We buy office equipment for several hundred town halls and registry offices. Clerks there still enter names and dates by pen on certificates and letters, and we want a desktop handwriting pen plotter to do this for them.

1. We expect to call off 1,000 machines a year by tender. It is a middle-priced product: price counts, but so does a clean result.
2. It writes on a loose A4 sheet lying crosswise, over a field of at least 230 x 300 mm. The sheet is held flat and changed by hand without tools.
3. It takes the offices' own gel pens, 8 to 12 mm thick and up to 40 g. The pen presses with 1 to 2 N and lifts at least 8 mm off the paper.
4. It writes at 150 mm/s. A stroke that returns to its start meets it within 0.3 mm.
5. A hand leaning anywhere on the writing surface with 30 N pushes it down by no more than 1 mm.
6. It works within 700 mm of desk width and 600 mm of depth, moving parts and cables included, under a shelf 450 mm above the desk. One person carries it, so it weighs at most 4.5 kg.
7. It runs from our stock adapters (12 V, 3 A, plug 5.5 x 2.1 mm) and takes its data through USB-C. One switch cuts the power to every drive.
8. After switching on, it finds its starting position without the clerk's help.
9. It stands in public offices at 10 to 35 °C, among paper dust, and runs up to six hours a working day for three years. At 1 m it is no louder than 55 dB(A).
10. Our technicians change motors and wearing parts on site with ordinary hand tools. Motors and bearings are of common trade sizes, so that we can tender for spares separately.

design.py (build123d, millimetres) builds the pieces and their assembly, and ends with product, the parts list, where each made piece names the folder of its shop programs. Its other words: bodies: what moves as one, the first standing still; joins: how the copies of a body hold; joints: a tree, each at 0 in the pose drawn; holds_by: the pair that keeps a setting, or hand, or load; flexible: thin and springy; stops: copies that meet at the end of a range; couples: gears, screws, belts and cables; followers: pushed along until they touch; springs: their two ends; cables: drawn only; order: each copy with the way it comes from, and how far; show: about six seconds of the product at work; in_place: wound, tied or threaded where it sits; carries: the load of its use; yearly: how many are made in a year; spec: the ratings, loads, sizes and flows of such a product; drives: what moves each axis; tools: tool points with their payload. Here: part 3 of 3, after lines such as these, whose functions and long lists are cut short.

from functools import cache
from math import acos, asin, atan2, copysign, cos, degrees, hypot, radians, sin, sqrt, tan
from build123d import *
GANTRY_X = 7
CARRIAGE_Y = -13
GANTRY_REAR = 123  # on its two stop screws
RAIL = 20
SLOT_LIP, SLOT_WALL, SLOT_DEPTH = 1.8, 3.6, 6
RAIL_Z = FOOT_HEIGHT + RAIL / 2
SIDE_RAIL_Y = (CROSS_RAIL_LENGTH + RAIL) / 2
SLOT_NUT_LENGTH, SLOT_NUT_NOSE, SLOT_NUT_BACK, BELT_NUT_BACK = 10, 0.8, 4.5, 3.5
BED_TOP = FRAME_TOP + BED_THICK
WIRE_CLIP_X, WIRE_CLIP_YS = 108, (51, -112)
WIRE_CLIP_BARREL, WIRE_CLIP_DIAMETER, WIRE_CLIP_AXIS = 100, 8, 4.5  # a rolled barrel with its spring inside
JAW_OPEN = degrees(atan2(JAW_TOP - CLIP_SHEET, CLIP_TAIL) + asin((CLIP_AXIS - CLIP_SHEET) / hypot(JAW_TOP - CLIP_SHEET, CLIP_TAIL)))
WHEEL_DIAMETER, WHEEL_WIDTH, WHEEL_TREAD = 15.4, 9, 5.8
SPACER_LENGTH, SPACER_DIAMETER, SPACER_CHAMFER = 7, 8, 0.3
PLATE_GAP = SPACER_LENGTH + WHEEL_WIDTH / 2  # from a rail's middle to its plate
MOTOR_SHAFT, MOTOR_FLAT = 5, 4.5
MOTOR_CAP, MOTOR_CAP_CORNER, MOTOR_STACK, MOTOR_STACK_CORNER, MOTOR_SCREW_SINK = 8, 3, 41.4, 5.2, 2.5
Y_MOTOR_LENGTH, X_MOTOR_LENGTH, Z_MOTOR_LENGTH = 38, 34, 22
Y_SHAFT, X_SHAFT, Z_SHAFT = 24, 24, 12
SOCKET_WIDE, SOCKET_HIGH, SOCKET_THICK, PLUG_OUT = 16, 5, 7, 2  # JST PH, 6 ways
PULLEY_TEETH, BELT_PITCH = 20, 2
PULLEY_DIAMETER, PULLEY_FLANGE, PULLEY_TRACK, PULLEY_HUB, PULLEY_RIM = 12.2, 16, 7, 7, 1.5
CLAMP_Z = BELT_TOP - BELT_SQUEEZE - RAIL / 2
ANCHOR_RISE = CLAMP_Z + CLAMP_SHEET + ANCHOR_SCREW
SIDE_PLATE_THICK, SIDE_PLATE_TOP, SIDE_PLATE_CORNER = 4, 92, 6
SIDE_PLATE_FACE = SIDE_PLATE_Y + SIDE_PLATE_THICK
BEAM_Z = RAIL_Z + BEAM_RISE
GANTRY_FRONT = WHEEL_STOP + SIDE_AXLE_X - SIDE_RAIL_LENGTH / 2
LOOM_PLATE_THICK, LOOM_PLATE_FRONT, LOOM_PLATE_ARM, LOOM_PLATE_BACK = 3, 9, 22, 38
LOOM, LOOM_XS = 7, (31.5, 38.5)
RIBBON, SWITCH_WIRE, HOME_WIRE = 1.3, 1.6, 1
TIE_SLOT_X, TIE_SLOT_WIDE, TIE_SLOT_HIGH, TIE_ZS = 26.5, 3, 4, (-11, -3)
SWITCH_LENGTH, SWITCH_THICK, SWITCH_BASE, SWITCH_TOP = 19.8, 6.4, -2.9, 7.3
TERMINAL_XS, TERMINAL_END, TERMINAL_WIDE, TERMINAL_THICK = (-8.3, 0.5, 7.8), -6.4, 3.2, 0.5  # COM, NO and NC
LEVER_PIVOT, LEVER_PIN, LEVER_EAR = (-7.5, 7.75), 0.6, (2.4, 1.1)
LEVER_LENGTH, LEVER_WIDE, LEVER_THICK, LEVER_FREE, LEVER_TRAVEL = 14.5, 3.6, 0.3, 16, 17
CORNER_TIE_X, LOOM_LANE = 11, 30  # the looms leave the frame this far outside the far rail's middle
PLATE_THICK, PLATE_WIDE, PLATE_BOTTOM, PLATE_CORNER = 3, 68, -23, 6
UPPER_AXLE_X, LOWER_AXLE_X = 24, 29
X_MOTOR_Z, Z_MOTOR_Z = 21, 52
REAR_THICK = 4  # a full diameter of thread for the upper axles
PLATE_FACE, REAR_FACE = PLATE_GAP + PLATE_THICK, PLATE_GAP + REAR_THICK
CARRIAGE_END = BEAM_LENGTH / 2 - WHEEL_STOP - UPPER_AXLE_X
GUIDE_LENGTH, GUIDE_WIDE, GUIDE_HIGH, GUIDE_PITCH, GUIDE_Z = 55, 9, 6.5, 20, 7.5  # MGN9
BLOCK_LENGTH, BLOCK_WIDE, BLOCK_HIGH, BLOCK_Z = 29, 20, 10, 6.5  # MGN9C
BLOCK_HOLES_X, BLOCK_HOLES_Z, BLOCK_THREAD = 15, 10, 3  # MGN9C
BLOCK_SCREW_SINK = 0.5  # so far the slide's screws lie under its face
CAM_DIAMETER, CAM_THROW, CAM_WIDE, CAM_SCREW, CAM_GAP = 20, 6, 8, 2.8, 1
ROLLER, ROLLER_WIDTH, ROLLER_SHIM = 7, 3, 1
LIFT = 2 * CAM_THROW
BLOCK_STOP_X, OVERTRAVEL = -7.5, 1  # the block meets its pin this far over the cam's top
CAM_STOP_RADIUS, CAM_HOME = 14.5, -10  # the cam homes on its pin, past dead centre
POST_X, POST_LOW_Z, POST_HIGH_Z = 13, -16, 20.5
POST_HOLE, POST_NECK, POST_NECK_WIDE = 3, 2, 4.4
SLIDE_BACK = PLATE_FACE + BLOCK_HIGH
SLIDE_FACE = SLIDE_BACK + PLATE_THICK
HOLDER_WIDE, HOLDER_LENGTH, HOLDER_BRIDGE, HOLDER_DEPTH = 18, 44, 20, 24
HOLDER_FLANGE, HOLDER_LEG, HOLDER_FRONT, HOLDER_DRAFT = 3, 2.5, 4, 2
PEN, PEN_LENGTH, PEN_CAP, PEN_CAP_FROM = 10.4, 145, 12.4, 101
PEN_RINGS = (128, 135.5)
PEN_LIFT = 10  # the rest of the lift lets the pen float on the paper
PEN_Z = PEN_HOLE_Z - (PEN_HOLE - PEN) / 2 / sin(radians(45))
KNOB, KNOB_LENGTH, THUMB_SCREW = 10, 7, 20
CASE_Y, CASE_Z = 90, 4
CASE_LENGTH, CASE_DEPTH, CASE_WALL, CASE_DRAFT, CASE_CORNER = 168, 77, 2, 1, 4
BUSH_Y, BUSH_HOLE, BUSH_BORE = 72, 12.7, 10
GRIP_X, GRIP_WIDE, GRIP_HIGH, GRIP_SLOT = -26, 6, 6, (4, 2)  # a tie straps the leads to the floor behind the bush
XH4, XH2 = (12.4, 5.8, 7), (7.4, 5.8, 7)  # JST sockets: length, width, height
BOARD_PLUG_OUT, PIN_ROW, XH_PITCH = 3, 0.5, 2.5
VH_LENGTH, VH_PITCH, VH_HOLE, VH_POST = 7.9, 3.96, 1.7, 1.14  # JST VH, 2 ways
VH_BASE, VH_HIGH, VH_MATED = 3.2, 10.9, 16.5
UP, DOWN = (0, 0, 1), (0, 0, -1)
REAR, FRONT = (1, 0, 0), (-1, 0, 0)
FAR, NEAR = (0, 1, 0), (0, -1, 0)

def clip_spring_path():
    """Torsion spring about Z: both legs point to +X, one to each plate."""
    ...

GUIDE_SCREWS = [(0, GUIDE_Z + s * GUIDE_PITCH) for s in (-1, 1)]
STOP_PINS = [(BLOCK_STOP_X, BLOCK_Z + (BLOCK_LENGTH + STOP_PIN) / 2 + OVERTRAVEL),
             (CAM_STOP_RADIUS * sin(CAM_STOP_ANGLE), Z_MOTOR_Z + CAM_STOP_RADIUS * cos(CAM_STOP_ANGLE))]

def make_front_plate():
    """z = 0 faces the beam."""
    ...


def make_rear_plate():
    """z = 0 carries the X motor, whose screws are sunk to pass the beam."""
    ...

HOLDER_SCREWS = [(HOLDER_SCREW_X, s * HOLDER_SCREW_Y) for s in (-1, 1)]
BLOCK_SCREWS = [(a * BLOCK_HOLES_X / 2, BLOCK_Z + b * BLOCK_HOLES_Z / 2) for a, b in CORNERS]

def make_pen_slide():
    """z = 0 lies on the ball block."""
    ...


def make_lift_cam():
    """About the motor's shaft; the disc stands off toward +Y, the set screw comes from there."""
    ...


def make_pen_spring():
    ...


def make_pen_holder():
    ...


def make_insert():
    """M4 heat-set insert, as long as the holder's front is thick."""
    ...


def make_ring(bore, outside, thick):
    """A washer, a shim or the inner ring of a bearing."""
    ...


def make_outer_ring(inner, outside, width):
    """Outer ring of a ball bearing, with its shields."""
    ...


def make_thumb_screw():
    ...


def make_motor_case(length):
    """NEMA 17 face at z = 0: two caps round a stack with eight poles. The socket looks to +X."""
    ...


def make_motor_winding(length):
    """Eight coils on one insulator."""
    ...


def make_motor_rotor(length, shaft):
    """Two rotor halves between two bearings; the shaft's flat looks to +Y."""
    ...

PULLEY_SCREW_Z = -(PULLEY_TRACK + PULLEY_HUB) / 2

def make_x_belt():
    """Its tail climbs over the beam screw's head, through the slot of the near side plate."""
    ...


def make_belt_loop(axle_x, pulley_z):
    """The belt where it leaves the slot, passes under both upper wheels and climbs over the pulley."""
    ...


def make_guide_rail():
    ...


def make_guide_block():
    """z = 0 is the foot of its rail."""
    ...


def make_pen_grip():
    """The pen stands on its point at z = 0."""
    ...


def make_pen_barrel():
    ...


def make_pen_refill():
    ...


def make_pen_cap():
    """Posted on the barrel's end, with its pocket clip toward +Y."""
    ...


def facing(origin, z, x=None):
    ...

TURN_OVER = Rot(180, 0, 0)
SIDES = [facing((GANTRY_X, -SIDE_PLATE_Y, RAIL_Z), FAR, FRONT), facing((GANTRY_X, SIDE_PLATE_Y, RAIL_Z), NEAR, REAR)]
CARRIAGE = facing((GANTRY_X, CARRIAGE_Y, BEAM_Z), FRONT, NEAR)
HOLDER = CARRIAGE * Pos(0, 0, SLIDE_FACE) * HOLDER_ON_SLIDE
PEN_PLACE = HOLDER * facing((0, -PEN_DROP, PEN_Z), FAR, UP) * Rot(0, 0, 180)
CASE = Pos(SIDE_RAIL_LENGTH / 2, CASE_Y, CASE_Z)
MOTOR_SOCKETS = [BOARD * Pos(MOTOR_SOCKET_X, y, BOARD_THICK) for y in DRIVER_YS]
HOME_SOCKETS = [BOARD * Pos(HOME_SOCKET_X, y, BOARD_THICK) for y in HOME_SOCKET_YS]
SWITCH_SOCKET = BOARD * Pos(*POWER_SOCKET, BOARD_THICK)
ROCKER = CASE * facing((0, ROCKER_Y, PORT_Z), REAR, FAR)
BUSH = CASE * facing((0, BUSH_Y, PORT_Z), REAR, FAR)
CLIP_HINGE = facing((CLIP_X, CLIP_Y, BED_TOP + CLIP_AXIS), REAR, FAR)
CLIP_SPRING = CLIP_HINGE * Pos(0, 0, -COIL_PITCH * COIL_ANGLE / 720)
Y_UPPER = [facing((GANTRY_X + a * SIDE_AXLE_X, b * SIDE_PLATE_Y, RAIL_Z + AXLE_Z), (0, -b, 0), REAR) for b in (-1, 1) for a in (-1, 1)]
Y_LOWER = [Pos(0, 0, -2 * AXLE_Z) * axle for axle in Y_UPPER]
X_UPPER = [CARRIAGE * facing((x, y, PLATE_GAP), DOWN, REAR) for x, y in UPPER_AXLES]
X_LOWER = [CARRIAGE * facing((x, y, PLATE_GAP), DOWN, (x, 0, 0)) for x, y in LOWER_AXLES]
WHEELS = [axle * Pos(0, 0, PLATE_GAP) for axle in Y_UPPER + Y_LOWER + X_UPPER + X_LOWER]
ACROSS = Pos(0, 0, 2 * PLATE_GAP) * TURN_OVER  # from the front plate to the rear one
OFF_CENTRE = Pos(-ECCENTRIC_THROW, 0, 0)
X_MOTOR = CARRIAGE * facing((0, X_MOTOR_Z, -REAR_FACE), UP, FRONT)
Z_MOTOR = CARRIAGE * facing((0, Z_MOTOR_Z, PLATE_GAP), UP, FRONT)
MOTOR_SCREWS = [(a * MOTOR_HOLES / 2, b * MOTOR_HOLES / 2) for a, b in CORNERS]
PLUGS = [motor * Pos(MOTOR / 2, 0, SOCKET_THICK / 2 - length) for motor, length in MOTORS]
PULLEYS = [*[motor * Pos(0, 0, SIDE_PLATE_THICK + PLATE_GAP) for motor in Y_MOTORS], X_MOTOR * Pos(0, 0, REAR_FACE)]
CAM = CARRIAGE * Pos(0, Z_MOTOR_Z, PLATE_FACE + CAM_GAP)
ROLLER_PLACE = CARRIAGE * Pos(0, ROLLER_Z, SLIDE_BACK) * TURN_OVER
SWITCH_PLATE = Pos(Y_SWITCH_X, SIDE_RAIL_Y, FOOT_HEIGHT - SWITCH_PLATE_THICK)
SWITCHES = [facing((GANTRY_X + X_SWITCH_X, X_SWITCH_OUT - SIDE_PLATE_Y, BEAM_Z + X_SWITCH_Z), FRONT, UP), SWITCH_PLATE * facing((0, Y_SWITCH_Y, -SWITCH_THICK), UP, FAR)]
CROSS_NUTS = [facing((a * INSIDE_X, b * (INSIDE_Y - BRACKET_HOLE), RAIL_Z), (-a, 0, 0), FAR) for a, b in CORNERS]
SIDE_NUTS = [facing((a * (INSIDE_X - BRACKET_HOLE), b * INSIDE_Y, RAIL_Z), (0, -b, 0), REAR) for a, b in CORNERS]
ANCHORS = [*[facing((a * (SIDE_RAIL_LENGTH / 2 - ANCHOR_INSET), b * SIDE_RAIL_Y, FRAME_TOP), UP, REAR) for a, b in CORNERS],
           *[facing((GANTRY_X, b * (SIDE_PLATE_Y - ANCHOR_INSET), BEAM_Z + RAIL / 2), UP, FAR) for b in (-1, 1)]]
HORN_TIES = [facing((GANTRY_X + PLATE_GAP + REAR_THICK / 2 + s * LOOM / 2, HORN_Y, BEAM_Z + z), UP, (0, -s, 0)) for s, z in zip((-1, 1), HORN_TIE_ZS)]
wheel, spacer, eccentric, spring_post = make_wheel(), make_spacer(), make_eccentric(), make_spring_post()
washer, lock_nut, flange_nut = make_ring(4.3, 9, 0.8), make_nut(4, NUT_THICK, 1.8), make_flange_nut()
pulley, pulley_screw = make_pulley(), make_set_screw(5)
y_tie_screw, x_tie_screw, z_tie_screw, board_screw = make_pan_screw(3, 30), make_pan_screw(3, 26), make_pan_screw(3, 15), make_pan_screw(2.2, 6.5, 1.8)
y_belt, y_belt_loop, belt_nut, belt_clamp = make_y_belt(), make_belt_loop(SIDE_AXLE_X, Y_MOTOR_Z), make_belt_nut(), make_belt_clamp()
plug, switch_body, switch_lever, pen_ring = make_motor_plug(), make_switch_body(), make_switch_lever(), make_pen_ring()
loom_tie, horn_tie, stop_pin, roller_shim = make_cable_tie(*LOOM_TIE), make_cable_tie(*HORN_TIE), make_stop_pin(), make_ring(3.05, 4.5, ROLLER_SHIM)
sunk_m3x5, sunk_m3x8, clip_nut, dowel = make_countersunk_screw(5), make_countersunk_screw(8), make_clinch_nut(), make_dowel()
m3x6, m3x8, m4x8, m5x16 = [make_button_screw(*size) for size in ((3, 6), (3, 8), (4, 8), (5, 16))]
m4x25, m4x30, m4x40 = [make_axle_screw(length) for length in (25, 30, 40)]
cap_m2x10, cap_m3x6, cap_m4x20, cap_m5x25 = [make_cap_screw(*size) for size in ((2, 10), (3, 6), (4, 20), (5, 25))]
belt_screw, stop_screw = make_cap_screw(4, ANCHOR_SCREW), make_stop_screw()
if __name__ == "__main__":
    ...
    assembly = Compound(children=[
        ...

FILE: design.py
        *[axle * spacer for axle in Y_LOWER + X_UPPER + [axle * ACROSS for axle in X_UPPER + X_LOWER]],  # Spacer
        *[axle * OFF_CENTRE * eccentric for axle in Y_UPPER + X_LOWER],  # Eccentric
        *[axle * Pos(0, 0, -SIDE_PLATE_THICK) * TURN_OVER * m4x25 for axle in Y_UPPER],  # Y upper axle
        *[axle * Pos(0, 0, SPACER_LENGTH + WHEEL_WIDTH) * cap_m4x20 for axle in Y_LOWER],  # Y lower axle
        *[axle * Pos(0, 0, -PLATE_THICK) * TURN_OVER * m4x30 for axle in X_UPPER],  # X upper axle
        *[axle * Pos(0, 0, -PLATE_THICK) * TURN_OVER * m4x40 for axle in X_LOWER],  # X lower axle
        *[axle * Pos(0, 0, SPACER_LENGTH + WHEEL_WIDTH) * lock_nut for axle in Y_UPPER],  # Lock nut
        *[axle * Pos(0, 0, PLATE_GAP + REAR_FACE) * flange_nut for axle in X_LOWER],  # Flange nut

        *[place * pulley for place in PULLEYS],  # Pulley
        *[place * facing((0, MOTOR_FLAT - MOTOR_SHAFT / 2 + 5, PULLEY_SCREW_Z), FAR) * pulley_screw for place in PULLEYS],  # Set screw
        *[place * facing((MOTOR_SHAFT / 2 + 5, 0, PULLEY_SCREW_Z), REAR) * pulley_screw for place in PULLEYS],  # Set screw
        *[facing((0, b * SIDE_RAIL_Y, RAIL_Z), NEAR, REAR) * y_belt for b in (-1, 1)],  # Y belt
        *[side * Pos(0, 0, PLATE_GAP) * y_belt_loop for side in SIDES],  # Y belt loop
        facing((GANTRY_X, 0, BEAM_Z), FRONT, NEAR) * make_x_belt(),  # X belt-1
        CARRIAGE * make_belt_loop(UPPER_AXLE_X, X_MOTOR_Z),  # X belt loop-1
        *[place * belt_nut for place in ANCHORS],  # Belt nut
        *[place * Pos(0, 0, CLAMP_Z) * belt_clamp for place in ANCHORS],  # Belt clamp
        *[place * Pos(0, 0, ANCHOR_RISE) * belt_screw for place in ANCHORS],  # Belt screw, thread lock

        CARRIAGE * Pos(0, 0, PLATE_GAP) * make_front_plate(),  # Front plate-1
        CARRIAGE * Pos(0, 0, -REAR_FACE) * make_rear_plate(),  # Rear plate-1
        X_MOTOR * make_motor_case(X_MOTOR_LENGTH),  # X motor-1
        X_MOTOR * make_motor_winding(X_MOTOR_LENGTH),  # X motor winding-1
        X_MOTOR * make_motor_rotor(X_MOTOR_LENGTH, X_SHAFT),  # X motor rotor-1
        *[X_MOTOR * Pos(x, y, MOTOR_SCREW_SINK - X_MOTOR_LENGTH) * TURN_OVER * x_tie_screw for x, y in MOTOR_SCREWS],  # X motor tie screw
        *[X_MOTOR * Pos(x, y, REAR_THICK) * sunk_m3x8 for x, y in MOTOR_SCREWS],  # X motor screw
        Z_MOTOR * make_motor_case(Z_MOTOR_LENGTH),  # Lift motor-1
        Z_MOTOR * make_motor_winding(Z_MOTOR_LENGTH),  # Lift motor winding-1
        CARRIAGE * Pos(0, Z_MOTOR_Z, PLATE_GAP) * make_motor_rotor(Z_MOTOR_LENGTH, Z_SHAFT),  # Lift motor rotor-1
        *[Z_MOTOR * Pos(x, y, MOTOR_SCREW_SINK - Z_MOTOR_LENGTH) * TURN_OVER * z_tie_screw for x, y in MOTOR_SCREWS],  # Lift motor tie screw
        *[Z_MOTOR * Pos(x, y, PLATE_THICK) * m3x6 for x, y in MOTOR_SCREWS],  # Lift motor screw
        *[place * plug for place in PLUGS],  # Motor plug
        *[place * horn_tie for place in HORN_TIES],  # Carriage tie

        CAM * make_lift_cam(),  # Lift cam-1
        CAM * facing((0, MOTOR_FLAT - MOTOR_SHAFT / 2 + 5, CAM_SCREW), FAR) * pulley_screw,  # Set screw-7
        CARRIAGE * Pos(0, GUIDE_Z, PLATE_FACE) * make_guide_rail(),  # Guide rail-1
        CARRIAGE * Pos(0, BLOCK_Z, PLATE_FACE) * make_guide_block(),  # Guide block-1
        *[CARRIAGE * Pos(x, y, PLATE_FACE + 3) * cap_m3x6 for x, y in GUIDE_SCREWS],  # Guide screw
        *[CARRIAGE * Pos(x, y, PLATE_GAP) * stop_pin for x, y in STOP_PINS],  # Stop pin
        CARRIAGE * Pos(0, 0, SLIDE_BACK) * make_pen_slide(),  # Pen slide-1
        *[CARRIAGE * Pos(x, y, SLIDE_FACE - BLOCK_SCREW_SINK) * sunk_m3x5 for x, y in BLOCK_SCREWS],  # Slide screw
        *[ROLLER_PLACE * Pos(0, 0, z) * roller_shim for z in (0, ROLLER_SHIM + ROLLER_WIDTH)],  # Roller shim
        ROLLER_PLACE * Pos(0, 0, ROLLER_SHIM) * make_ring(3, 4.3, ROLLER_WIDTH),  # Roller inner-1
        ROLLER_PLACE * Pos(0, 0, ROLLER_SHIM) * make_outer_ring(4.3, ROLLER, ROLLER_WIDTH),  # Roller outer-1
        ROLLER_PLACE * Pos(0, 0, 2 * ROLLER_SHIM + ROLLER_WIDTH) * m3x8,  # Roller screw-1
        CARRIAGE * Pos(POST_X, POST_LOW_Z, PLATE_FACE) * spring_post,  # Spring post-1
        CARRIAGE * Pos(POST_X, POST_HIGH_Z, SLIDE_BACK) * TURN_OVER * spring_post,  # Spring post-2
        CARRIAGE * facing((POST_X, POST_LOW_Z - POST_NECK / 2, PLATE_FACE + BLOCK_HIGH / 2), FAR) * make_pen_spring(),  # Pen spring-1
        HOLDER * make_pen_holder(),  # Pen holder-1
        *[HOLDER * Pos(x, y, HOLDER_FLANGE) * m3x6 for x, y in HOLDER_SCREWS],  # Holder screw
        HOLDER * Pos(0, 0, HOLDER_DEPTH) * make_insert(),  # Holder insert-1
        HOLDER * Pos(0, 0, PEN_Z + PEN / 2 + THUMB_SCREW) * make_thumb_screw(),  # Thumb screw-1
        PEN_PLACE * make_pen_barrel(),  # Pen barrel-1
        PEN_PLACE * make_pen_grip(),  # Pen grip-1
        PEN_PLACE * make_pen_refill(),  # Pen refill-1
        PEN_PLACE * make_pen_cap(),  # Pen cap-1
        *[PEN_PLACE * Pos(0, 0, z - 0.7) * pen_ring for z in PEN_RINGS],  # Pen ring
    ])


# ======== Product


def each(name, *numbers):
    return [f"{name}-{n}" for n in numbers]


def run(name, first, last):
    return each(name, *range(first, last + 1))


def put(copies, way=UP, travel=30):
    return {"put": [copies] if isinstance(copies, str) else copies, "from": list(way), "travel": travel}


def made(name, material, finish, **more):
    return {name: {"folder": name.lower().replace(" ", "_"), "material": material, "finish": finish, **more}}


def tapped(d, pitch, start, end):
    return {"male": False, "d": d, "pitch": pitch, "from": list(start), "to": list(end)}


def point(place, x=0, y=0, z=0):
    return [round(v, 2) for v in (place * Pos(x, y, z)).position]


def way_of(place, x=0, y=0, z=1):
    return [round(v, 4) for v in (place * Pos(x, y, z)).position - place.position]


def motor_pieces(name, length, shaft, rating, grams):
    unit = f"NEMA 17 stepper motor 42 x {length}, shaft 5 x {shaft}, 1.8 deg, {rating}"
    holes = [tapped(3, 0.5, (x, y, 0), (x, y, -4.5)) for x, y in MOTOR_SCREWS]
    case, winding, rotor = grams
    return {name: {"bought": unit, "finish": "black paint", "material": "steel", "grams": case, "threads": holes},
            f"{name} winding": {"bought": unit, "finish": "copper", "material": "copper", "grams": winding},
            f"{name} rotor": {"bought": unit, "finish": "steel", "material": "steel", "grams": rotor},
            f"{name} tie screw": {"bought": unit, "finish": BRIGHT, "material": "steel", "grams": 1.5}}


def axle_screw(length):
    return {"bought": f"flanged button head screw ISO 7380-2 M4 x {length}", "finish": BRIGHT, "material": "steel", "grams": round(0.8 + 0.08 * length, 1),
            "threads": [{"male": True, "d": 4, "pitch": 0.7, "from": [0, 0, 0], "to": [0, 0, -length]}]}


def slot_nut_piece(name, back, grams):
    return {"bought": name, "finish": "zinc steel", "material": "steel", "grams": grams, "threads": [tapped(4, 0.7, (0, 0, -SLOT_NUT_NOSE), (0, 0, -back))]}


def motor_unit(name, n=1):
    return [f"{name}-{n}", f"{name} winding-{n}", f"{name} rotor-{n}", *run(f"{name} tie screw", 4 * n - 3, 4 * n)]


def wheel_group(n):
    way = Vector(way_of(WHEELS[n - 1]))
    bearing = lambda k: [f"Wheel bearing outer-{k}", f"Wheel bearing inner-{k}"]
    return {"group": f"wheel {n}", "steps": [{"put": [f"Wheel-{n}"]}, put(bearing(2 * n - 1), way, 10), put(f"Wheel shim-{n}", -way, 10), put(bearing(2 * n), -way, 10)]}


def pulley_steps(n):
    place = PULLEYS[n - 1]
    return [put(f"Set screw-{n}", way_of(place, 0, 1, 0), 10), put(f"Set screw-{n + 3}", way_of(place, 1, 0, 0), 10)]


def side_group(n):
    """A side plate with its motor, pulley and four wheels; 1 is the near one."""
    inside, outside = (FAR, NEAR) if n == 1 else (NEAR, FAR)
    pair = (2 * n - 1, 2 * n)
    extras = ([put("@X switch", inside), put(each("Switch bracket screw", 1, 2), outside)] if n == 1 else
              [put("Loom bracket-1", outside), put(each("Loom bracket screw", 1, 2), inside)])
    return {"group": f"side {n}", "steps": [
        {"put": [f"Side plate-{n}"]}, put(each("Beam dowel", *pair), inside), put(motor_unit("Y motor", n), outside), put(run("Y motor screw", 4 * n - 3, 4 * n), inside),
        put(f"Pulley-{n}", inside), *pulley_steps(n), *extras,
        put(each("Eccentric", *pair), inside), put(each("Y upper axle", *pair), outside), *[put(f"@wheel {k}", inside) for k in pair], put(each("Lock nut", *pair), inside),
        put(each("Spacer", *pair), inside), *[put(f"@wheel {k + 4}", inside) for k in pair], put(each("Y lower axle", *pair), inside)]}


def switch_group(n, name, mount, way):
    return {"group": name, "steps": [{"put": [mount]}, put([f"Home switch-{n}", f"Home switch lever-{n}"], way), put(each("Switch screw", 2 * n - 1, 2 * n), way)]}


def anchor_group(n):
    return {"group": f"anchor {n}", "steps": [{"put": [f"Belt clamp-{n}"]}, put(f"Belt nut-{n}", UP, 10)]}


def wheel_joint(n):
    return {"name": f"wheel {n}", "type": "hinge", "on": "gantry" if n <= 8 else "carriage", "moves": f"wheel {n}", "at": point(WHEELS[n - 1]), "axis": FAR if n <= 8 else REAR}


def stroke(seconds, start, *line):
    """Go to the start (Y, X) in so many seconds, lower the pen, draw through the points at full speed, and lift it."""
    moves = [{"move": {"Y": y, "X": x}, "seconds": round(max(abs(y - y0), abs(x - x0)) / SPEED, 2), "steady": True} for (y0, x0), (y, x) in zip((start, *line), line)]
    return [{"move": dict(zip("YX", start)), "seconds": seconds}, {"move": {"lift cam": PEN_TOUCH}, "seconds": 0.2}, *moves, {"move": {"lift cam": 0}, "seconds": 0.2}]


def on(body, *stations):
    """Stations of a cable on one body: a point, or a point and the way that the cable runs there."""
    return [(body, *s) if len(s) == 2 else (body, s, None) for s in stations]


def cable(d, *stretches, finish="#1b1b1e plastic"):
    """Where no way is given, the cable runs evenly between its neighbours."""
    stations = [s for stretch in stretches for s in stretch]
    at = [Vector(s[1]) for s in stations]
    ways = [Vector(way or (at[i + 1] - at[i]).normalized() + (at[i] - at[i - 1]).normalized()).normalized() for i, (_, _, way) in enumerate(stations)]
    return {"d": d, "finish": finish, "through": [[body, list(p), [round(v, 3) for v in way]] for (body, p, _), way in zip(stations, ways)]}


def from_board(socket, lane, high, across, up):
    """A lead rises from its plug, runs along its lane under the bed, passes under the tie and leaves the case through the bush."""
    x, y, z = point(socket, z=XH4[2] + BOARD_PLUG_OUT)
    bush_x, bush_y, bush_z = point(BUSH, across, up)
    tied = point(CASE, GRIP_X, BUSH_Y + across, CASE_WALL + GRIP_HIGH / 2 + up - 0.75)
    return on("base", ((x, y, z), UP), ((lane, y + 14, high), FAR), ((lane, 130, high), FAR),
              (tied, REAR), ((bush_x - 7, bush_y, bush_z), REAR), ((bush_x + 2, bush_y, bush_z), REAR))


def trunk(n):
    """Loom 0 or 1 from the bush to the tie at the frame's corner, and on to the gantry's ties; its loop rolls, clear of the side plate, as the gantry travels."""
    side, tie_x, tie_y = (n - 0.5) * LOOM, GANTRY_X + LOOM_XS[n], SIDE_PLATE_FACE + LOOM_PLATE_THICK + LOOM / 2
    corner_x, out, high = point(SWITCH_PLATE, CORNER_TIE_X, LOOM_LANE - side, -LOOM / 2)
    start, back, low = CASE_Y + BUSH_Y + side, 310 + side, LOOM / 2
    return [*on("base", ((199, start, 15), (1, 0, -0.1)), ((238 - side, 206, 12), FAR), ((corner_x + 12, out, high), FRONT), ((corner_x - 6, out, high), FRONT),
                ((110, out, low), FRONT), ((-50, out, low), FRONT), ((-80 - side, 280, low), FAR), ((-50, back, low), REAR)),
            *on("gantry", ((-5, back - 8, low), (1, -0.35, 0)), ((36 + 4 * n, 280 + 7 * n, 36), (0.3, -0.5, 1)), ((38 + 4 * n, 259 + 3 * n, 70), (0, -0.9, 1)),
                ((tie_x, tie_y, BEAM_Z + TIE_ZS[0]), UP), ((tie_x, tie_y, BEAM_Z + TIE_ZS[1] + 3), UP))]


def along_beam(z):
    """Over the loom bracket into the beam's rear slot, and under the cover strip to the near end."""
    x = GANTRY_X + RAIL / 2 - SLOT_DEPTH + 1.5
    return on("gantry", ((41, 235, z + 9), (-0.6, -1, 0)), (32, 229, z + 4), ((21, 228, z), FRONT), ((x, 220, z), NEAR), ((x, -222, z), NEAR))


def into_plug(n):
    return point(PLUGS[n], SOCKET_HIGH + PLUG_OUT), way_of(PLUGS[n], -1, 0, 0)

def rocker_wire(side):
    x, y, z = point(SWITCH_SOCKET, 0, side * VH_PITCH / 2, VH_MATED)
    tab = point(ROCKER, -3.5 * side, 0, -17.1)
    return on("base", ((x, y, z), UP), ((x, y + 8 - side, z + 9 - 2 * side), FAR), ((x, tab[1] - 2, z - 3), (0, 0.4, -1)), (tab, REAR))


def home_contact(n, terminal):
    """The plug's contact that leads to this terminal of the X (0) or Y (1) home switch."""
    return HOME_SOCKETS[n] * Pos(0, copysign(XH_PITCH / 2, terminal), 0)


def x_home_wire(terminal):
    end = point(SWITCHES[0], terminal, TERMINAL_END + HOME_WIRE / 2, (SWITCH_THICK + TERMINAL_WIDE) / 2)
    side = copysign(0.7, terminal)
    z = BEAM_Z + 0.7 + side
    return cable(HOME_WIRE, from_board(home_contact(0, terminal), 150 + side, 34, 2 + side, 1.5), trunk(1), along_beam(z), on("gantry", ((17, -226.3, z), REAR), (end, (1, 0.3, 0.1 * terminal))))


def y_home_wire(terminal):
    end = point(SWITCHES[1], terminal, TERMINAL_END, SWITCH_THICK / 2)
    side = copysign(0.7, terminal)
    return cable(HOME_WIRE, from_board(home_contact(1, terminal), 153 + side, 32, side, 3), on("base", (204, 178, 16), ((200, 206, 15), (-0.2, 1, 0)), ((187, end[1], 16.5), FRONT), (end, FRONT)))


HIGH_TIE, LOW_TIE = [point(tie, 0, REAR_THICK / 2) for tie in HORN_TIES]
HIGH_ARCH = [*on("gantry", (38, 238, 163), (38, 238, 207), (37, 236, 250), (35, 222, 290), ((31, 169, 308), NEAR)),
             *on("carriage", (23, 81, 277), (18, 34, 228), (HIGH_TIE, DOWN))]
LOW_ARCH = [*on("gantry", ((49, 244, 156), (0.15, 0.2, 1)), ((70, 268, 186), (0.7, 1, 0.6)), ((103, 280, 202), (1, -0.25, 0.35)), ((132, 245, 206), (0.15, -1, -0.25))),
            *on("carriage", ((75, 126, 181), (-0.5, -1, -0.5)), ((30, 27, 186), (-0.45, -1, -0.95)), (LOW_TIE, DOWN))]

BLACK, ANODISED, BLACK_PLASTIC, BRIGHT = "#17171a paint", "#17171a anodised", "#141416 plastic", "stainless steel"
PLATE_ALLOY, RAIL_ALLOY = "aluminium 5052-H32", "aluminium 6063-T6"
WIRE_CLIP = "low-profile clipboard wire clip 120 mm with its spring"
HOME_SWITCH = "micro limit switch Omron SS-01GL, hinge lever, solder terminals, 30 V 0.1 A"
BALL_RAIL = "MGN9C miniature profile rail 55 mm with block"
Y_BELT, X_BELT = "GT2 toothed belt 6 mm, open, 440 mm", "GT2 toothed belt 6 mm, open, 504 mm"
GEL_PEN = "gel pen 0.5 mm"
DRIVER_MODULE = "TMC2209 silent stepper driver module 1.4 A with heat sink"
BOARD_SOCKETS = [*run("Motor socket", 1, 4), *run("Home socket", 1, 2), "Power socket-1"]
BOARD_PLUGS = [socket.replace("socket", "lead plug") for socket in BOARD_SOCKETS]
BOARD_PORTS = ["Power jack-1", "USB socket-1"]  # their plugs come from outside
WHEEL_RAILS = [*["Side rail-1"] * 2, *["Side rail-2"] * 2] * 2 + ["Beam-1"] * 4
PEN_COPIES = ["Pen barrel-1", "Pen grip-1", "Pen refill-1", "Pen cap-1", "Pen ring-1", "Pen ring-2"]
PEN_TIP = point(PEN_PLACE)
SPEED = 150  # mm a second
CAM_REACH = (CAM_DIAMETER + ROLLER) / 2
ROLLER_OVER_SHAFT = CAM_THROW + CAM_REACH - PEN_LIFT  # as the pen meets the paper
PEN_TOUCH = int(degrees(acos((ROLLER_OVER_SHAFT ** 2 + CAM_THROW ** 2 - CAM_REACH ** 2) / (2 * ROLLER_OVER_SHAFT * CAM_THROW))))
DEGREES_PER_MM = 360 / (PULLEY_TEETH * BELT_PITCH)

product = {
    "name": "Handwriting pen plotter",
    "yearly": 1000,
    "pieces": {
        **made("Side rail", RAIL_ALLOY, ANODISED),
        **made("Cross rail", RAIL_ALLOY, ANODISED),
        **made("Beam", RAIL_ALLOY, ANODISED),
        **made("End cap", "PP", BLACK_PLASTIC),
        **made("Foot", "PA6-GF30", BLACK_PLASTIC),
        **made("Foot sole", "rubber NBR", "black rubber"),
        **made("Bed", PLATE_ALLOY, "#26282e paint"),
        **made("Writing mat", "acrylic", "#45454e plastic"),
        **made("Clip base", "steel DC01", BLACK),
        **made("Clip jaw", "steel DC01", BLACK),
        **made("Clip pin", "stainless steel 303", BRIGHT),
        **made("Clip spring", "stainless spring steel 301", BRIGHT, flexible=True),
        **made("Controller case", "ABS", BLACK_PLASTIC),
        **made("Controller board", "FR4", "green plastic"),
        **made("Switch bracket", "steel DC01", BLACK),
        **made("Switch plate", PLATE_ALLOY, ANODISED),
        **made("Belt clamp", "steel DC01", "zinc steel"),
        **made("Side plate", PLATE_ALLOY, ANODISED),
        **made("Loom bracket", PLATE_ALLOY, ANODISED),
        **made("Wheel", "acetal (POM)", BLACK_PLASTIC),
        **made("Spacer", "aluminium 6061-T6", "aluminium"),
        **made("Eccentric", "free-cutting steel 11SMnPb30", "nickel"),
        **made("Front plate", PLATE_ALLOY, ANODISED),
        **made("Rear plate", PLATE_ALLOY, ANODISED),
        **made("Pen slide", PLATE_ALLOY, ANODISED),
        **made("Lift cam", "aluminium 6061-T6", ANODISED),
        **made("Spring post", "stainless steel 303", BRIGHT),
        **made("Pen spring", "stainless spring steel 301", BRIGHT),
        **made("Pen holder", "PA6-GF30", BLACK_PLASTIC),
        **motor_pieces("Y motor", Y_MOTOR_LENGTH, Y_SHAFT, "1.0 A, 0.25 N m", (160, 32, 62)),
        **motor_pieces("X motor", X_MOTOR_LENGTH, X_SHAFT, "1.0 A, 0.25 N m", (138, 28, 52)),
        **motor_pieces("Lift motor", Z_MOTOR_LENGTH, Z_SHAFT, "0.7 A, 0.12 N m", (80, 16, 28)),
        "Motor plug": {"bought": "JST PHR-6 plug", "finish": BLACK_PLASTIC, "material": "PA6", "grams": 0.4},
        "Stepper driver": {"bought": DRIVER_MODULE, "finish": BLACK_PLASTIC, "material": "FR4", "grams": 3},
        "Driver heat sink": {"bought": DRIVER_MODULE, "finish": "#2456b8 paint", "material": "aluminium", "grams": 1.4},
        **{name: {"bought": part, "finish": "#eeebe0 plastic", "material": "PA6", "grams": 0.4} for name, part in (
            ("Motor socket", "JST B4B-XH-A socket 3 A"), ("Motor lead plug", "JST XHP-4 plug 3 A"), ("Home socket", "JST B2B-XH-A socket 3 A"),
            ("Home lead plug", "JST XHP-2 plug 3 A"), ("Power socket", "JST B2P-VH-B socket 10 A"), ("Power lead plug", "JST VHR-2N plug 10 A"))},
        "Power jack": {"bought": "DC power jack for 5.5 x 2.1 mm plugs, board mount, 5 A", "finish": BLACK_PLASTIC, "material": "PBT-GF30", "grams": 1.6},
        "USB socket": {"bought": "USB-C socket, board mount, USB 2.0", "finish": BRIGHT, "material": "steel", "grams": 0.6},
        "Pulley": {"bought": "GT2 pulley 20 teeth, bore 5, for 6 mm belt", "finish": "#2a2a2d paint", "material": "aluminium", "grams": 5.5,
                   "threads": [tapped(3, 0.5, (0, PULLEY_FLANGE / 2, PULLEY_SCREW_Z), (0, MOTOR_SHAFT / 2, PULLEY_SCREW_Z)),
                               tapped(3, 0.5, (PULLEY_FLANGE / 2, 0, PULLEY_SCREW_Z), (MOTOR_SHAFT / 2, 0, PULLEY_SCREW_Z))]},
        "Y belt": {"bought": Y_BELT, "finish": "black rubber", "material": "rubber", "grams": 3},
        "Y belt loop": {"bought": Y_BELT, "finish": "black rubber", "material": "rubber", "grams": 0.5},
        "X belt": {"bought": X_BELT, "finish": "black rubber", "material": "rubber", "grams": 3.5},
        "X belt loop": {"bought": X_BELT, "finish": "black rubber", "material": "rubber", "grams": 0.5},
        "Guide rail": {"bought": BALL_RAIL, "finish": "steel", "material": "steel", "grams": 21},
        "Guide block": {"bought": BALL_RAIL, "finish": "steel", "material": "steel", "grams": 16,
                        "threads": [tapped(3, 0.5, (x, y - BLOCK_Z, BLOCK_HIGH), (x, y - BLOCK_Z, BLOCK_HIGH - BLOCK_THREAD)) for x, y in BLOCK_SCREWS]},
        "Wheel bearing outer": {"bought": "BEARING 684"},
        "Wheel bearing inner": {"bought": "BEARING 684"},
        "Wheel shim": {"bought": "shim ring 4 x 6 x 1", "finish": "steel", "material": "steel", "grams": 0.1},
        "Roller outer": {"bought": "BEARING 683"},
        "Roller inner": {"bought": "BEARING 683"},
        "Roller shim": {"bought": "shim ring 3 x 4.5 x 1", "finish": "steel", "material": "steel", "grams": 0.07},
        "Corner bracket": {"bought": "corner bracket 2020, die-cast", "finish": "aluminium", "material": "aluminium", "grams": 6},
        "Slot nut": slot_nut_piece("slide-in slot nut M4 with spring ball, for 20 series rail", SLOT_NUT_BACK, 2.1),
        "Belt nut": slot_nut_piece("flat slide-in slot nut M4 for 20 series rail", BELT_NUT_BACK, 1.5),
        "Slot cover": {"bought": "slot cover strip 6 mm, 420 mm", "finish": BLACK_PLASTIC, "material": "PP", "grams": 3.3, "flexible": True},
        "Wire clip base": {"bought": WIRE_CLIP, "finish": BLACK, "material": "steel", "grams": 24},
        "Wire clip bail": {"bought": WIRE_CLIP, "finish": BLACK, "material": "steel", "grams": 9},
        "Home switch": {"bought": HOME_SWITCH, "finish": BLACK_PLASTIC, "material": "PBT-GF30", "grams": 1.6},
        "Home switch lever": {"bought": HOME_SWITCH, "finish": BRIGHT, "material": "steel", "grams": 0.15},
        "Power switch": {"bought": "SWITCH rocker"},
        "Cable bush": {"bought": "open snap-in cable bush 12.7 mm, bore 10", "finish": BLACK_PLASTIC, "material": "PA6", "grams": 0.5, "flexible": True},
        **{name: {"bought": "cable tie 2.5 x 100", "finish": BLACK_PLASTIC, "material": "PA6", "grams": 0.2, "flexible": True}
           for name in ("Loom tie", "Carriage tie", "Case tie", "Corner tie")},
        "Pen barrel": {"bought": GEL_PEN, "finish": "clear", "material": "PS", "grams": 4},
        "Pen grip": {"bought": GEL_PEN, "finish": "#232327 plastic", "material": "ABS", "grams": 2.5},
        "Pen refill": {"bought": GEL_PEN, "finish": "#d9d6cc plastic", "material": "PP", "grams": 2.5},
        "Pen cap": {"bought": GEL_PEN, "finish": "#232327 plastic", "material": "ABS", "grams": 1.6},
        "Pen ring": {"bought": GEL_PEN, "finish": "chrome", "material": "steel", "grams": 0.1},
        "Thumb screw": {"bought": "knurled thumb screw M4 x 20, plastic head", "finish": BLACK_PLASTIC, "material": "steel", "grams": 2.6,
                        "threads": [{"male": True, "d": 4, "pitch": 0.7, "from": [0, 0, 0], "to": [0, 0, -THUMB_SCREW]}]},
        "Holder insert": {"bought": "INSERT M4x4"},
        "Clip nut": {"bought": "CLINCH M3"},
        "Beam dowel": {"bought": "ISO2338 2x8", "finish": "blackened steel"},
        "Lock nut": {"bought": "ISO10511 M4"},
        "Flange nut": {"bought": "nylon-insert flange nut M4", "finish": "zinc steel", "material": "steel", "grams": 1.4,
                       "threads": [tapped(4, 0.7, (0, 0, 0), (0, 0, 5.7))]},
        "Washer": {"bought": "ISO7089 M4"},
        "E-clip": {"bought": "DIN6799 2.3"},
        "Stop pin": {"bought": "slotted spring pin ISO 8752 3 x 8", "finish": "blackened steel", "material": "spring steel", "grams": 0.28},
        # Medium thread lock also goes on the set screws, on axles without a nut, and on the stop, roller, holder and foot screws.
        "Set screw": {"bought": "ISO4026 M3x5"},
        "Board screw": {"bought": "TAPPING 2.2x6.5"},
        "Guide screw": {"bought": "ISO4762 M3x6"},
        "Belt screw, thread lock": {"bought": "ISO4762 M4x5", "finish": BRIGHT},
        "Stop screw": {"bought": "low head cap screw DIN 7984 M4 x 6", "finish": "blackened steel", "material": "steel", "grams": 1.2,
                       "threads": [{"male": True, "d": 4, "pitch": 0.7, "from": [0, 0, 0], "to": [0, 0, -SLOT_DEPTH]}]},
        "Switch screw": {"bought": "ISO4762 M2x10", "finish": "blackened steel"},
        "Corner screw": {"bought": "ISO4762 M5x25", "finish": "blackened steel"},
        "Beam screw": {"bought": "ISO7380 M5x16", "finish": "blackened steel"},
        "Y lower axle": {"bought": "ISO4762 M4x20", "finish": BRIGHT},
        "Y upper axle": axle_screw(25),
        "X upper axle": axle_screw(30),
        "X lower axle": axle_screw(40),
        **{name: {"bought": "ISO7380 M4x8", "finish": BRIGHT} for name in ("Bracket screw", "Foot screw", "Case screw", "Switch plate screw")},
        "Bed screw": {"bought": "ISO7380 M4x8", "finish": BRIGHT},
        **{name: {"bought": "ISO7380 M3x8", "finish": BRIGHT} for name in ("Y motor screw", "Loom bracket screw", "Roller screw")},
        **{name: {"bought": "ISO7380 M3x6", "finish": BRIGHT} for name in ("Lift motor screw", "Switch bracket screw")},
        "Holder screw": {"bought": "ISO7380 M3x6", "finish": "blackened steel"},
        "Clip screw": {"bought": "ISO7380 M3x6", "finish": "blackened steel"},
        "X motor screw": {"bought": "ISO10642 M3x8", "finish": "blackened steel"},
        "Slide screw": {"bought": "ISO10642 M3x5", "finish": "blackened steel"},
    },
    "bodies": {
        "base": ["Side rail-1"],
        "gantry": ["Beam-1", "Slot cover-1", "Loom bracket-1", "Switch bracket-1", "Home switch-1", "X belt-1",
                   *[f"{name}-{n}" for name in ("Belt nut", "Belt clamp", "Belt screw, thread lock") for n in (5, 6)],
                   *[f"{name}-{n}" for name in ("Side plate", "Beam screw", "Y motor", "Y motor winding", "Y belt loop", "Motor plug", "Switch screw",
                                                "Switch bracket screw", "Loom bracket screw", "Loom tie") for n in (1, 2)],
                   *[f"{name}-{n}" for name in ("Spacer", "Eccentric", "Y upper axle", "Y lower axle", "Lock nut", "Beam dowel") for n in range(1, 5)],
                   *run("Y motor tie screw", 1, 8), *run("Y motor screw", 1, 8), *run("Wheel shim", 1, 8), *run("Wheel bearing inner", 1, 16)],
        "carriage": ["Front plate-1", "Rear plate-1", "X motor-1", "X motor winding-1", "Lift motor-1", "Lift motor winding-1", "X belt loop-1", "Guide rail-1",
                     "Spring post-1", "Pen spring-1", *each("Stop pin", 1, 2), *each("Motor plug", 3, 4), *each("Flange nut", 1, 2),
                     *[f"{name}-{n}" for name in ("X upper axle", "X lower axle", "Guide screw", "Carriage tie") for n in (1, 2)],
                     *[f"{name}-{n}" for name in ("X motor tie screw", "X motor screw", "Lift motor tie screw", "Lift motor screw") for n in range(1, 5)],
                     *run("Spacer", 5, 10), *each("Eccentric", 5, 6), *run("Wheel shim", 9, 12), *run("Wheel bearing inner", 17, 24)],
        "slide": ["Pen slide-1", "Guide block-1", *run("Slide screw", 1, 4), *each("Roller shim", 1, 2), "Roller inner-1", "Roller screw-1", "Spring post-2",
                  "Pen holder-1", *each("Holder screw", 1, 2), "Holder insert-1", "Thumb screw-1", *PEN_COPIES],
        "near Y shaft": ["Y motor rotor-1", "Pulley-1", *each("Set screw", 1, 4)],
        "far Y shaft": ["Y motor rotor-2", "Pulley-2", *each("Set screw", 2, 5)],
        "X shaft": ["X motor rotor-1", "Pulley-3", *each("Set screw", 3, 6)],
        "cam": ["Lift motor rotor-1", "Lift cam-1", "Set screw-7"],
        "roller": ["Roller outer-1"],
        **{f"wheel {n}": [f"Wheel-{n}", *each("Wheel bearing outer", 2 * n - 1, 2 * n)] for n in range(1, 13)},
        "X lever": ["Home switch lever-1"],
        "Y lever": ["Home switch lever-2"],
        "far bail": ["Wire clip bail-1"],
        "near bail": ["Wire clip bail-2"],
        "jaw": ["Clip jaw-1"],
    },
    "joins": [
        *[[f"End cap-{n}", f"Side rail-{2 - n % 2}", "press"] for n in range(1, 5)],
        *[[f"Wheel bearing outer-{k}", f"Wheel-{(k + 1) // 2}", "press"] for k in range(1, 25)],
        # Plugs hold by their friction locks and pull out by hand
        *[[f"Motor plug-{n}", motor, "press"] for n, motor in enumerate(("Y motor-1", "Y motor-2", "X motor-1", "Lift motor-1"), 1)],
        *[[plug, socket, "press"] for plug, socket in zip(BOARD_PLUGS, BOARD_SOCKETS)],
        # Of a driver only the two socket strips are soldered; the module plugs into them
        *[[part, "Controller board-1", "solder"] for part in BOARD_SOCKETS + BOARD_PORTS + run("Stepper driver", 1, 4)],
        *[[f"Foot sole-{n}", f"Foot-{n}", "glue"] for n in range(1, 5)],
        ["Writing mat-1", "Bed-1", "glue"],  # a soft adhesive film that creeps with the heat, not a hard glue
        *[[f"Clip nut-{n}", "Bed-1", "press"] for n in range(1, 7)],
        *[[f"Beam dowel-{n}", f"Side plate-{(n + 1) // 2}", "press"] for n in range(1, 5)],
        ["Holder insert-1", "Pen holder-1", "press"],
        ["Slot cover-1", "Beam-1", "snap"],
        ["Power switch-1", "Controller case-1", "snap"],
        ["Cable bush-1", "Controller case-1", "snap"],
        *[[f"Stop pin-{n}", "Front plate-1", "press"] for n in (1, 2)],
        ["Spring post-1", "Front plate-1", "press"],
        ["Spring post-2", "Pen slide-1", "press"],
        *[[f"Loom tie-{n}", "Loom bracket-1", "tie"] for n in (1, 2)],
        *[[f"Carriage tie-{n}", "Rear plate-1", "tie"] for n in (1, 2)],
        ["Case tie-1", "Controller case-1", "tie"],
        ["Corner tie-1", "Switch plate-1", "tie"],
    ],
    "joints": [
        {"name": "Y", "type": "slide", "on": "base", "moves": "gantry", "at": [GANTRY_X, 0, RAIL_Z], "axis": REAR, "range": [GANTRY_FRONT - GANTRY_X, GANTRY_REAR - GANTRY_X]},
        {"name": "X", "type": "slide", "on": "gantry", "moves": "carriage", "at": point(CARRIAGE), "axis": FAR, "range": [-CARRIAGE_END - CARRIAGE_Y, CARRIAGE_END - CARRIAGE_Y]},
        {"name": "Z", "type": "slide", "on": "carriage", "moves": "slide", "at": point(CARRIAGE, 0, BLOCK_Z, SLIDE_BACK), "axis": UP, "range": [-LIFT, OVERTRAVEL]},
        {"name": "lift cam", "type": "hinge", "on": "carriage", "moves": "cam", "at": point(CAM), "axis": REAR, "range": [CAM_HOME, 180]},
        {"name": "roller", "type": "hinge", "on": "slide", "moves": "roller", "at": point(ROLLER_PLACE), "axis": REAR},
        {"name": "near Y shaft", "type": "hinge", "on": "gantry", "moves": "near Y shaft", "at": point(PULLEYS[0]), "axis": FAR},
        {"name": "far Y shaft", "type": "hinge", "on": "gantry", "moves": "far Y shaft", "at": point(PULLEYS[1]), "axis": FAR},
        {"name": "X shaft", "type": "hinge", "on": "carriage", "moves": "X shaft", "at": point(PULLEYS[2]), "axis": REAR},
        *[wheel_joint(n) for n in range(1, 13)],
        *[{"name": f"{axis} home", "type": "hinge", "on": body, "moves": f"{axis} lever", "at": point(switch, *LEVER_PIVOT, SWITCH_THICK / 2),
           "axis": way_of(switch, z=-1), "range": [0, LEVER_TRAVEL]} for axis, body, switch in zip("XY", ("gantry", "base"), SWITCHES)],
        # A hand lifts each bail, and the bought clip's own spring shuts it on the paper
        *[{"name": name, "type": "hinge", "on": "base", "moves": name, "at": [WIRE_CLIP_X, y, BED_TOP + WIRE_CLIP_AXIS], "axis": FAR, "range": [0, 35],
           "holds_by": "hand"} for name, y in zip(("far bail", "near bail"), WIRE_CLIP_YS)],
        {"name": "side clip", "type": "hinge", "on": "base", "moves": "jaw", "at": point(CLIP_HINGE), "axis": FRONT, "range": [0, round(JAW_OPEN, 1)]},
    ],
    # To home, both Y motors run the gantry slowly onto its two stop screws, which squares it; each switch trips 0.8 before its stop. The slide's other end is the cam's heel.
    "stops": [
        *[{"joint": "Y", "at": GANTRY_FRONT - GANTRY_X, "between": [f"Wheel-{2 * n - 1}", f"Belt screw, thread lock-{n}"]} for n in (1, 2)],
        *[{"joint": "Y", "at": GANTRY_REAR - GANTRY_X, "between": [f"Wheel-{4 + 2 * n}", f"Stop screw-{n}"]} for n in (1, 2)],
        {"joint": "X", "at": -CARRIAGE_END - CARRIAGE_Y, "between": ["Wheel-10", "Belt screw, thread lock-5"]},
        {"joint": "X", "at": CARRIAGE_END - CARRIAGE_Y, "between": ["Wheel-9", "Belt screw, thread lock-6"]},
        {"joint": "Z", "at": OVERTRAVEL, "between": ["Guide block-1", "Stop pin-1"]},
        {"joint": "lift cam", "at": CAM_HOME, "between": ["Lift cam-1", "Stop pin-2"]},
        {"joint": "side clip", "at": round(JAW_OPEN, 1), "between": ["Clip jaw-1", "Clip base-1"]},
    ],
    "couples": [
        {"follows": "near Y shaft", "drive": "Y", "ratio": -DEGREES_PER_MM, "between": ["Pulley-1", "Y belt loop-1"]},
        {"follows": "far Y shaft", "drive": "Y", "ratio": -DEGREES_PER_MM, "between": ["Pulley-2", "Y belt loop-2"]},
        {"follows": "X shaft", "drive": "X", "ratio": DEGREES_PER_MM, "between": ["Pulley-3", "X belt loop-1"]},
        *[{"follows": f"wheel {n}", "drive": "Y" if n <= 8 else "X", "between": [f"Wheel-{n}", rail], "friction": True} for n, rail in enumerate(WHEEL_RAILS, 1)],
    ],
    "followers": [
        {"joint": "Z", "between": ["Roller outer-1", "Lift cam-1"], "toward": -1},
        {"joint": "X home", "between": ["Home switch lever-1", "X motor-1"], "toward": -1},
        {"joint": "Y home", "between": ["Home switch lever-2", "Side plate-2"], "toward": -1},
    ],
    "springs": [
        {"copy": "Pen spring-1", "from": ["carriage", point(CARRIAGE, POST_X, POST_LOW_Z - POST_NECK / 2, PLATE_FACE + BLOCK_HIGH / 2)],
         "to": ["slide", point(CARRIAGE, POST_X, POST_HIGH_Z + POST_NECK / 2, PLATE_FACE + BLOCK_HIGH / 2)]},
        {"copy": "Clip spring-1", "from": ["base", point(CLIP_SPRING, *clip_spring_path()[3])], "to": ["jaw", point(CLIP_SPRING, *clip_spring_path()[1])]},
    ],
    # Supply: 12 V 3 A adapter > jack J1 > fuse F1 > polarity guard Q1 > power switch (J2, red wires) > +12V for the four drivers; it is the stop, and cuts them all.
    # +3V3, 1 A, from converter U2: processor U1, the drivers' logic and the home inputs. USB (J3) carries data only. No brakes, encoders or fans.
    # The adapter and the USB lead are outside and not drawn. The lift has no switch: it finds its zero by stalling the cam on its pin.
    # Lift motor 0.7 A: driver A1, socket J4, high loom. X motor 1 A: A2, J5, low loom. Near Y motor 1 A: A3, J6, low loom and the beam's rear slot.
    # Far Y motor 1 A: A4, J7, high loom. X home switch: J8, low loom and rear slot. Y home switch: J9. Motor leads are 4-way ribbon, 24 AWG.
    # Each home switch has two wires, soldered to COM and NC, so that a broken one reads as tripped.
    "cables": [
        cable(LOOM, trunk(0), HIGH_ARCH, finish="#141416 fabric"),
        cable(LOOM, trunk(1), LOW_ARCH, finish="#141416 fabric"),
        cable(RIBBON, from_board(MOTOR_SOCKETS[0], 119, 36, -2, -1.5), trunk(0), HIGH_ARCH, on("carriage", ((15, 20.5, 175), (0, 0.1, -1)), into_plug(3))),
        cable(RIBBON, from_board(MOTOR_SOCKETS[1], 122, 34, 2, -1.5), trunk(1), LOW_ARCH, on("carriage", (32, 22, 145), (47, 23, 138), into_plug(2))),
        cable(RIBBON, from_board(MOTOR_SOCKETS[2], 124, 32, 2, 0), trunk(1), along_beam(BEAM_Z - 2),
              on("gantry", ((17, -228, BEAM_Z - 2), REAR), ((22, -228, 108), DOWN), (33, -233, 84), ((42, -262, 70), NEAR), into_plug(0))),
        cable(RIBBON, from_board(MOTOR_SOCKETS[3], 126, 30, -2, 0), trunk(0), on("gantry", ((38.5, 248, 123), FAR), ((40, 258, 110), (0, 0.4, -1)), ((42, 270, 77), DOWN), into_plug(1))),
        *[wire(terminal) for wire in (x_home_wire, y_home_wire) for terminal in TERMINAL_XS[::2]],
        *[cable(SWITCH_WIRE, rocker_wire(side), finish="#b3201b plastic") for side in (-1, 1)],
    ],
    "drives": [
        *[{"joint": "Y", "by": [f"Y motor-{n}", f"Y motor rotor-{n}"], "rated": 20, "peak": 39, "speed": SPEED} for n in (1, 2)],
        {"joint": "X", "by": ["X motor-1", "X motor rotor-1"], "rated": 20, "peak": 39, "speed": SPEED},
        {"joint": "lift cam", "by": ["Lift motor-1", "Lift motor rotor-1"], "rated": 0.06, "peak": 0.12, "speed": 900},
    ],
    "tools": [{"on": "Pen refill-1", "at": PEN_TIP, "payload_kg": 0.04}],
    "order": [
        *[wheel_group(n) for n in range(1, 13)],
        *[anchor_group(n) for n in range(1, 7)],
        switch_group(1, "X switch", "Switch bracket-1", FRONT),
        switch_group(2, "Y switch", "Switch plate-1", DOWN),
        side_group(1),
        side_group(2),
        {"group": "slide", "steps": [
            {"put": ["Pen slide-1"]}, put("Spring post-2", REAR), put("Roller shim-1", REAR), put(["Roller inner-1", "Roller outer-1"], REAR),
            put("Roller shim-2", REAR), put("Roller screw-1", REAR)]},
        {"group": "holder", "steps": [{"put": ["Pen holder-1"]}, put("Holder insert-1", REAR)]},
        {"group": "rear", "steps": [
            {"put": ["Rear plate-1"]}, put(motor_unit("X motor"), REAR), put(run("X motor screw", 1, 4), FRONT), put("Pulley-3", FRONT), *pulley_steps(3)]},
        {"group": "carriage", "steps": [
            {"put": ["Front plate-1"]}, put(["Stop pin-1", "Stop pin-2", "Spring post-1"], FRONT), put(["Guide rail-1", "Guide block-1"], FRONT), put(each("Guide screw", 1, 2), FRONT),
            put(motor_unit("Lift motor"), REAR), put(run("Lift motor screw", 1, 4), FRONT), put("Lift cam-1", FRONT), put("Set screw-7", UP),
            put("@slide", FRONT), put(run("Slide screw", 1, 4), FRONT), put("Pen spring-1", NEAR), put("@holder", FRONT), put(each("Holder screw", 1, 2), FRONT),
            put(each("X lower axle", 1, 2) + each("X upper axle", 1, 2), FRONT, 50), put(each("Eccentric", 5, 6) + each("Spacer", 5, 6), REAR),
            *[put(f"@wheel {n}", REAR) for n in range(9, 13)], put(run("Spacer", 7, 10), REAR), put("@rear", REAR), put(each("Flange nut", 1, 2), REAR)]},
        # Each belt is clamped at its short end, pulled by its tail with 25 N, and clamped there.
        {"group": "gantry", "steps": [
            {"put": ["Beam-1"]}, put("@carriage", FAR, 300), put("@anchor 5", NEAR), put("@anchor 6", FAR), {"put": ["X belt-1", "X belt loop-1"], "in_place": "threaded"},
            put("@side 1", NEAR), put("Beam screw-1", NEAR), put("@side 2", FAR), put("Beam screw-2", FAR), put("Belt screw, thread lock-6"), put("Belt screw, thread lock-5")]},
        {"group": "board", "steps": [
            {"put": ["Controller board-1"]}, put(BOARD_SOCKETS + BOARD_PORTS), *[put([f"Stepper driver-{n}", f"Driver heat sink-{n}"]) for n in range(1, 5)]]},
        {"group": "controller", "steps": [
            {"put": ["Controller case-1"]}, put("@board", UP, 45), put(run("Board screw", 1, 4), UP, 45), put(["Power switch-1", "Cable bush-1"], REAR),
            put(BOARD_PLUGS, UP, 45), {"put": ["Case tie-1"], "in_place": "tied"}]},
        {"group": "near rail", "steps": [{"put": ["Side rail-1"]}, put("Slot nut-13", FRONT, 45), put(each("Slot nut", 15, 20), REAR, 45)]},
        {"group": "far rail", "steps": [{"put": ["Side rail-2"]}, put("Slot nut-14", FRONT, 45), put(each("Slot nut", 16, 21), REAR, 45), put("Slot nut-19", REAR)]},
        {"group": "bed", "steps": [{"put": ["Bed-1"]}, put(run("Clip nut", 1, 6), DOWN)]},
        {"put": run("Cross rail", 1, 3)},
        put(each("Slot nut", 17, 18), FAR, 240), put(each("Slot nut", 1, 3, 5, 7, 9, 11), NEAR), put(each("Slot nut", 2, 4, 6, 8, 10, 12), FAR),
        put("@near rail", NEAR), put(each("Corner screw", 1, 3, 5), NEAR), put("@far rail", FAR), put(each("Corner screw", 2, 4, 6), FAR),
        put(run("Corner bracket", 1, 4), UP),
        *[{"put": [f"Bracket screw-{n}"], "path": [way_of(place, z=25), [0, 0, 30]]} for n, place in enumerate(CROSS_NUTS + SIDE_NUTS, 1)],
        put(run("Foot", 1, 4), DOWN), put(run("Washer", 1, 4), DOWN), put(run("Foot screw", 1, 4), DOWN), put(run("Foot sole", 1, 4), DOWN),
        put(each("Stop screw", 1, 2), DOWN), put("@Y switch", DOWN), put("Switch plate screw-1", DOWN), put("@controller", DOWN, 45), put(each("Case screw", 1, 2), DOWN),
        put("@bed"), put(run("Bed screw", 1, 4)), put("Writing mat-1"),
        *[put([f"Wire clip base-{n}", f"Wire clip bail-{n}"]) for n in (1, 2)], put("Clip base-1"), put(run("Clip screw", 1, 6)),
        put("Clip spring-1"), put("Clip jaw-1"), put("Clip pin-1", FRONT, 100), put(each("E-clip", 1, 2), NEAR, 10),
        put("@gantry", FRONT, 260), *[put(f"@anchor {n}", FRONT if n <= 2 else REAR) for n in range(1, 5)],
        *[{"put": [f"Y belt-{n}", f"Y belt loop-{n}"], "in_place": "threaded"} for n in (1, 2)],
        put(each("Belt screw, thread lock", 3, 4)), put(each("Belt screw, thread lock", 1, 2)),
        put(each("End cap", 1, 2), FRONT), put(each("End cap", 3, 4), REAR),
        put(each("Motor plug", 1, 2), REAR, 15), put(each("Motor plug", 3, 4), FAR, 8), put("Slot cover-1", REAR, 1),
        {"put": each("Loom tie", 1, 2) + each("Carriage tie", 1, 2) + ["Corner tie-1"], "in_place": "tied"},
        {"put": PEN_COPIES, "path": [way_of(HOLDER, 0, 0, 1.5), way_of(HOLDER, 0, 100, 0)]}, put("Thumb screw-1", FRONT),
    ],
    "show": [
        *stroke(0.9, (-90, 120), (-60, 120), (-82, 106), (-60, 92), (-90, 92)),  # M
        *stroke(0.15, (-90, 80), (-60, 80), (-90, 56), (-60, 56)),  # N
        *stroke(0.3, (-102, 56), (-102, -110)),  # a rule along the line
        {"move": {"Y": 0, "X": 0}, "seconds": 0.8},
    ],
    "carries": [{"on": ["Bed-1"], "newtons": 30}],
    "spec": {
        "grams": 4200, "size": [380, 540, 200], "volts": 12, "watts": 36,
        "mates": [["Side plate-1", "NEMA 17"], ["Front plate-1", "NEMA 17"], ["Rear plate-1", "NEMA 17"]],
        "work": [{"drive": "lift cam", "by": "motor", "out": "Z", "travel": LIFT, "newtons": 2, "rated": 60}],
        "loads": [{"on": "Pen refill-1", "newtons": 2, "way": UP, "at": PEN_TIP}],
    },
}
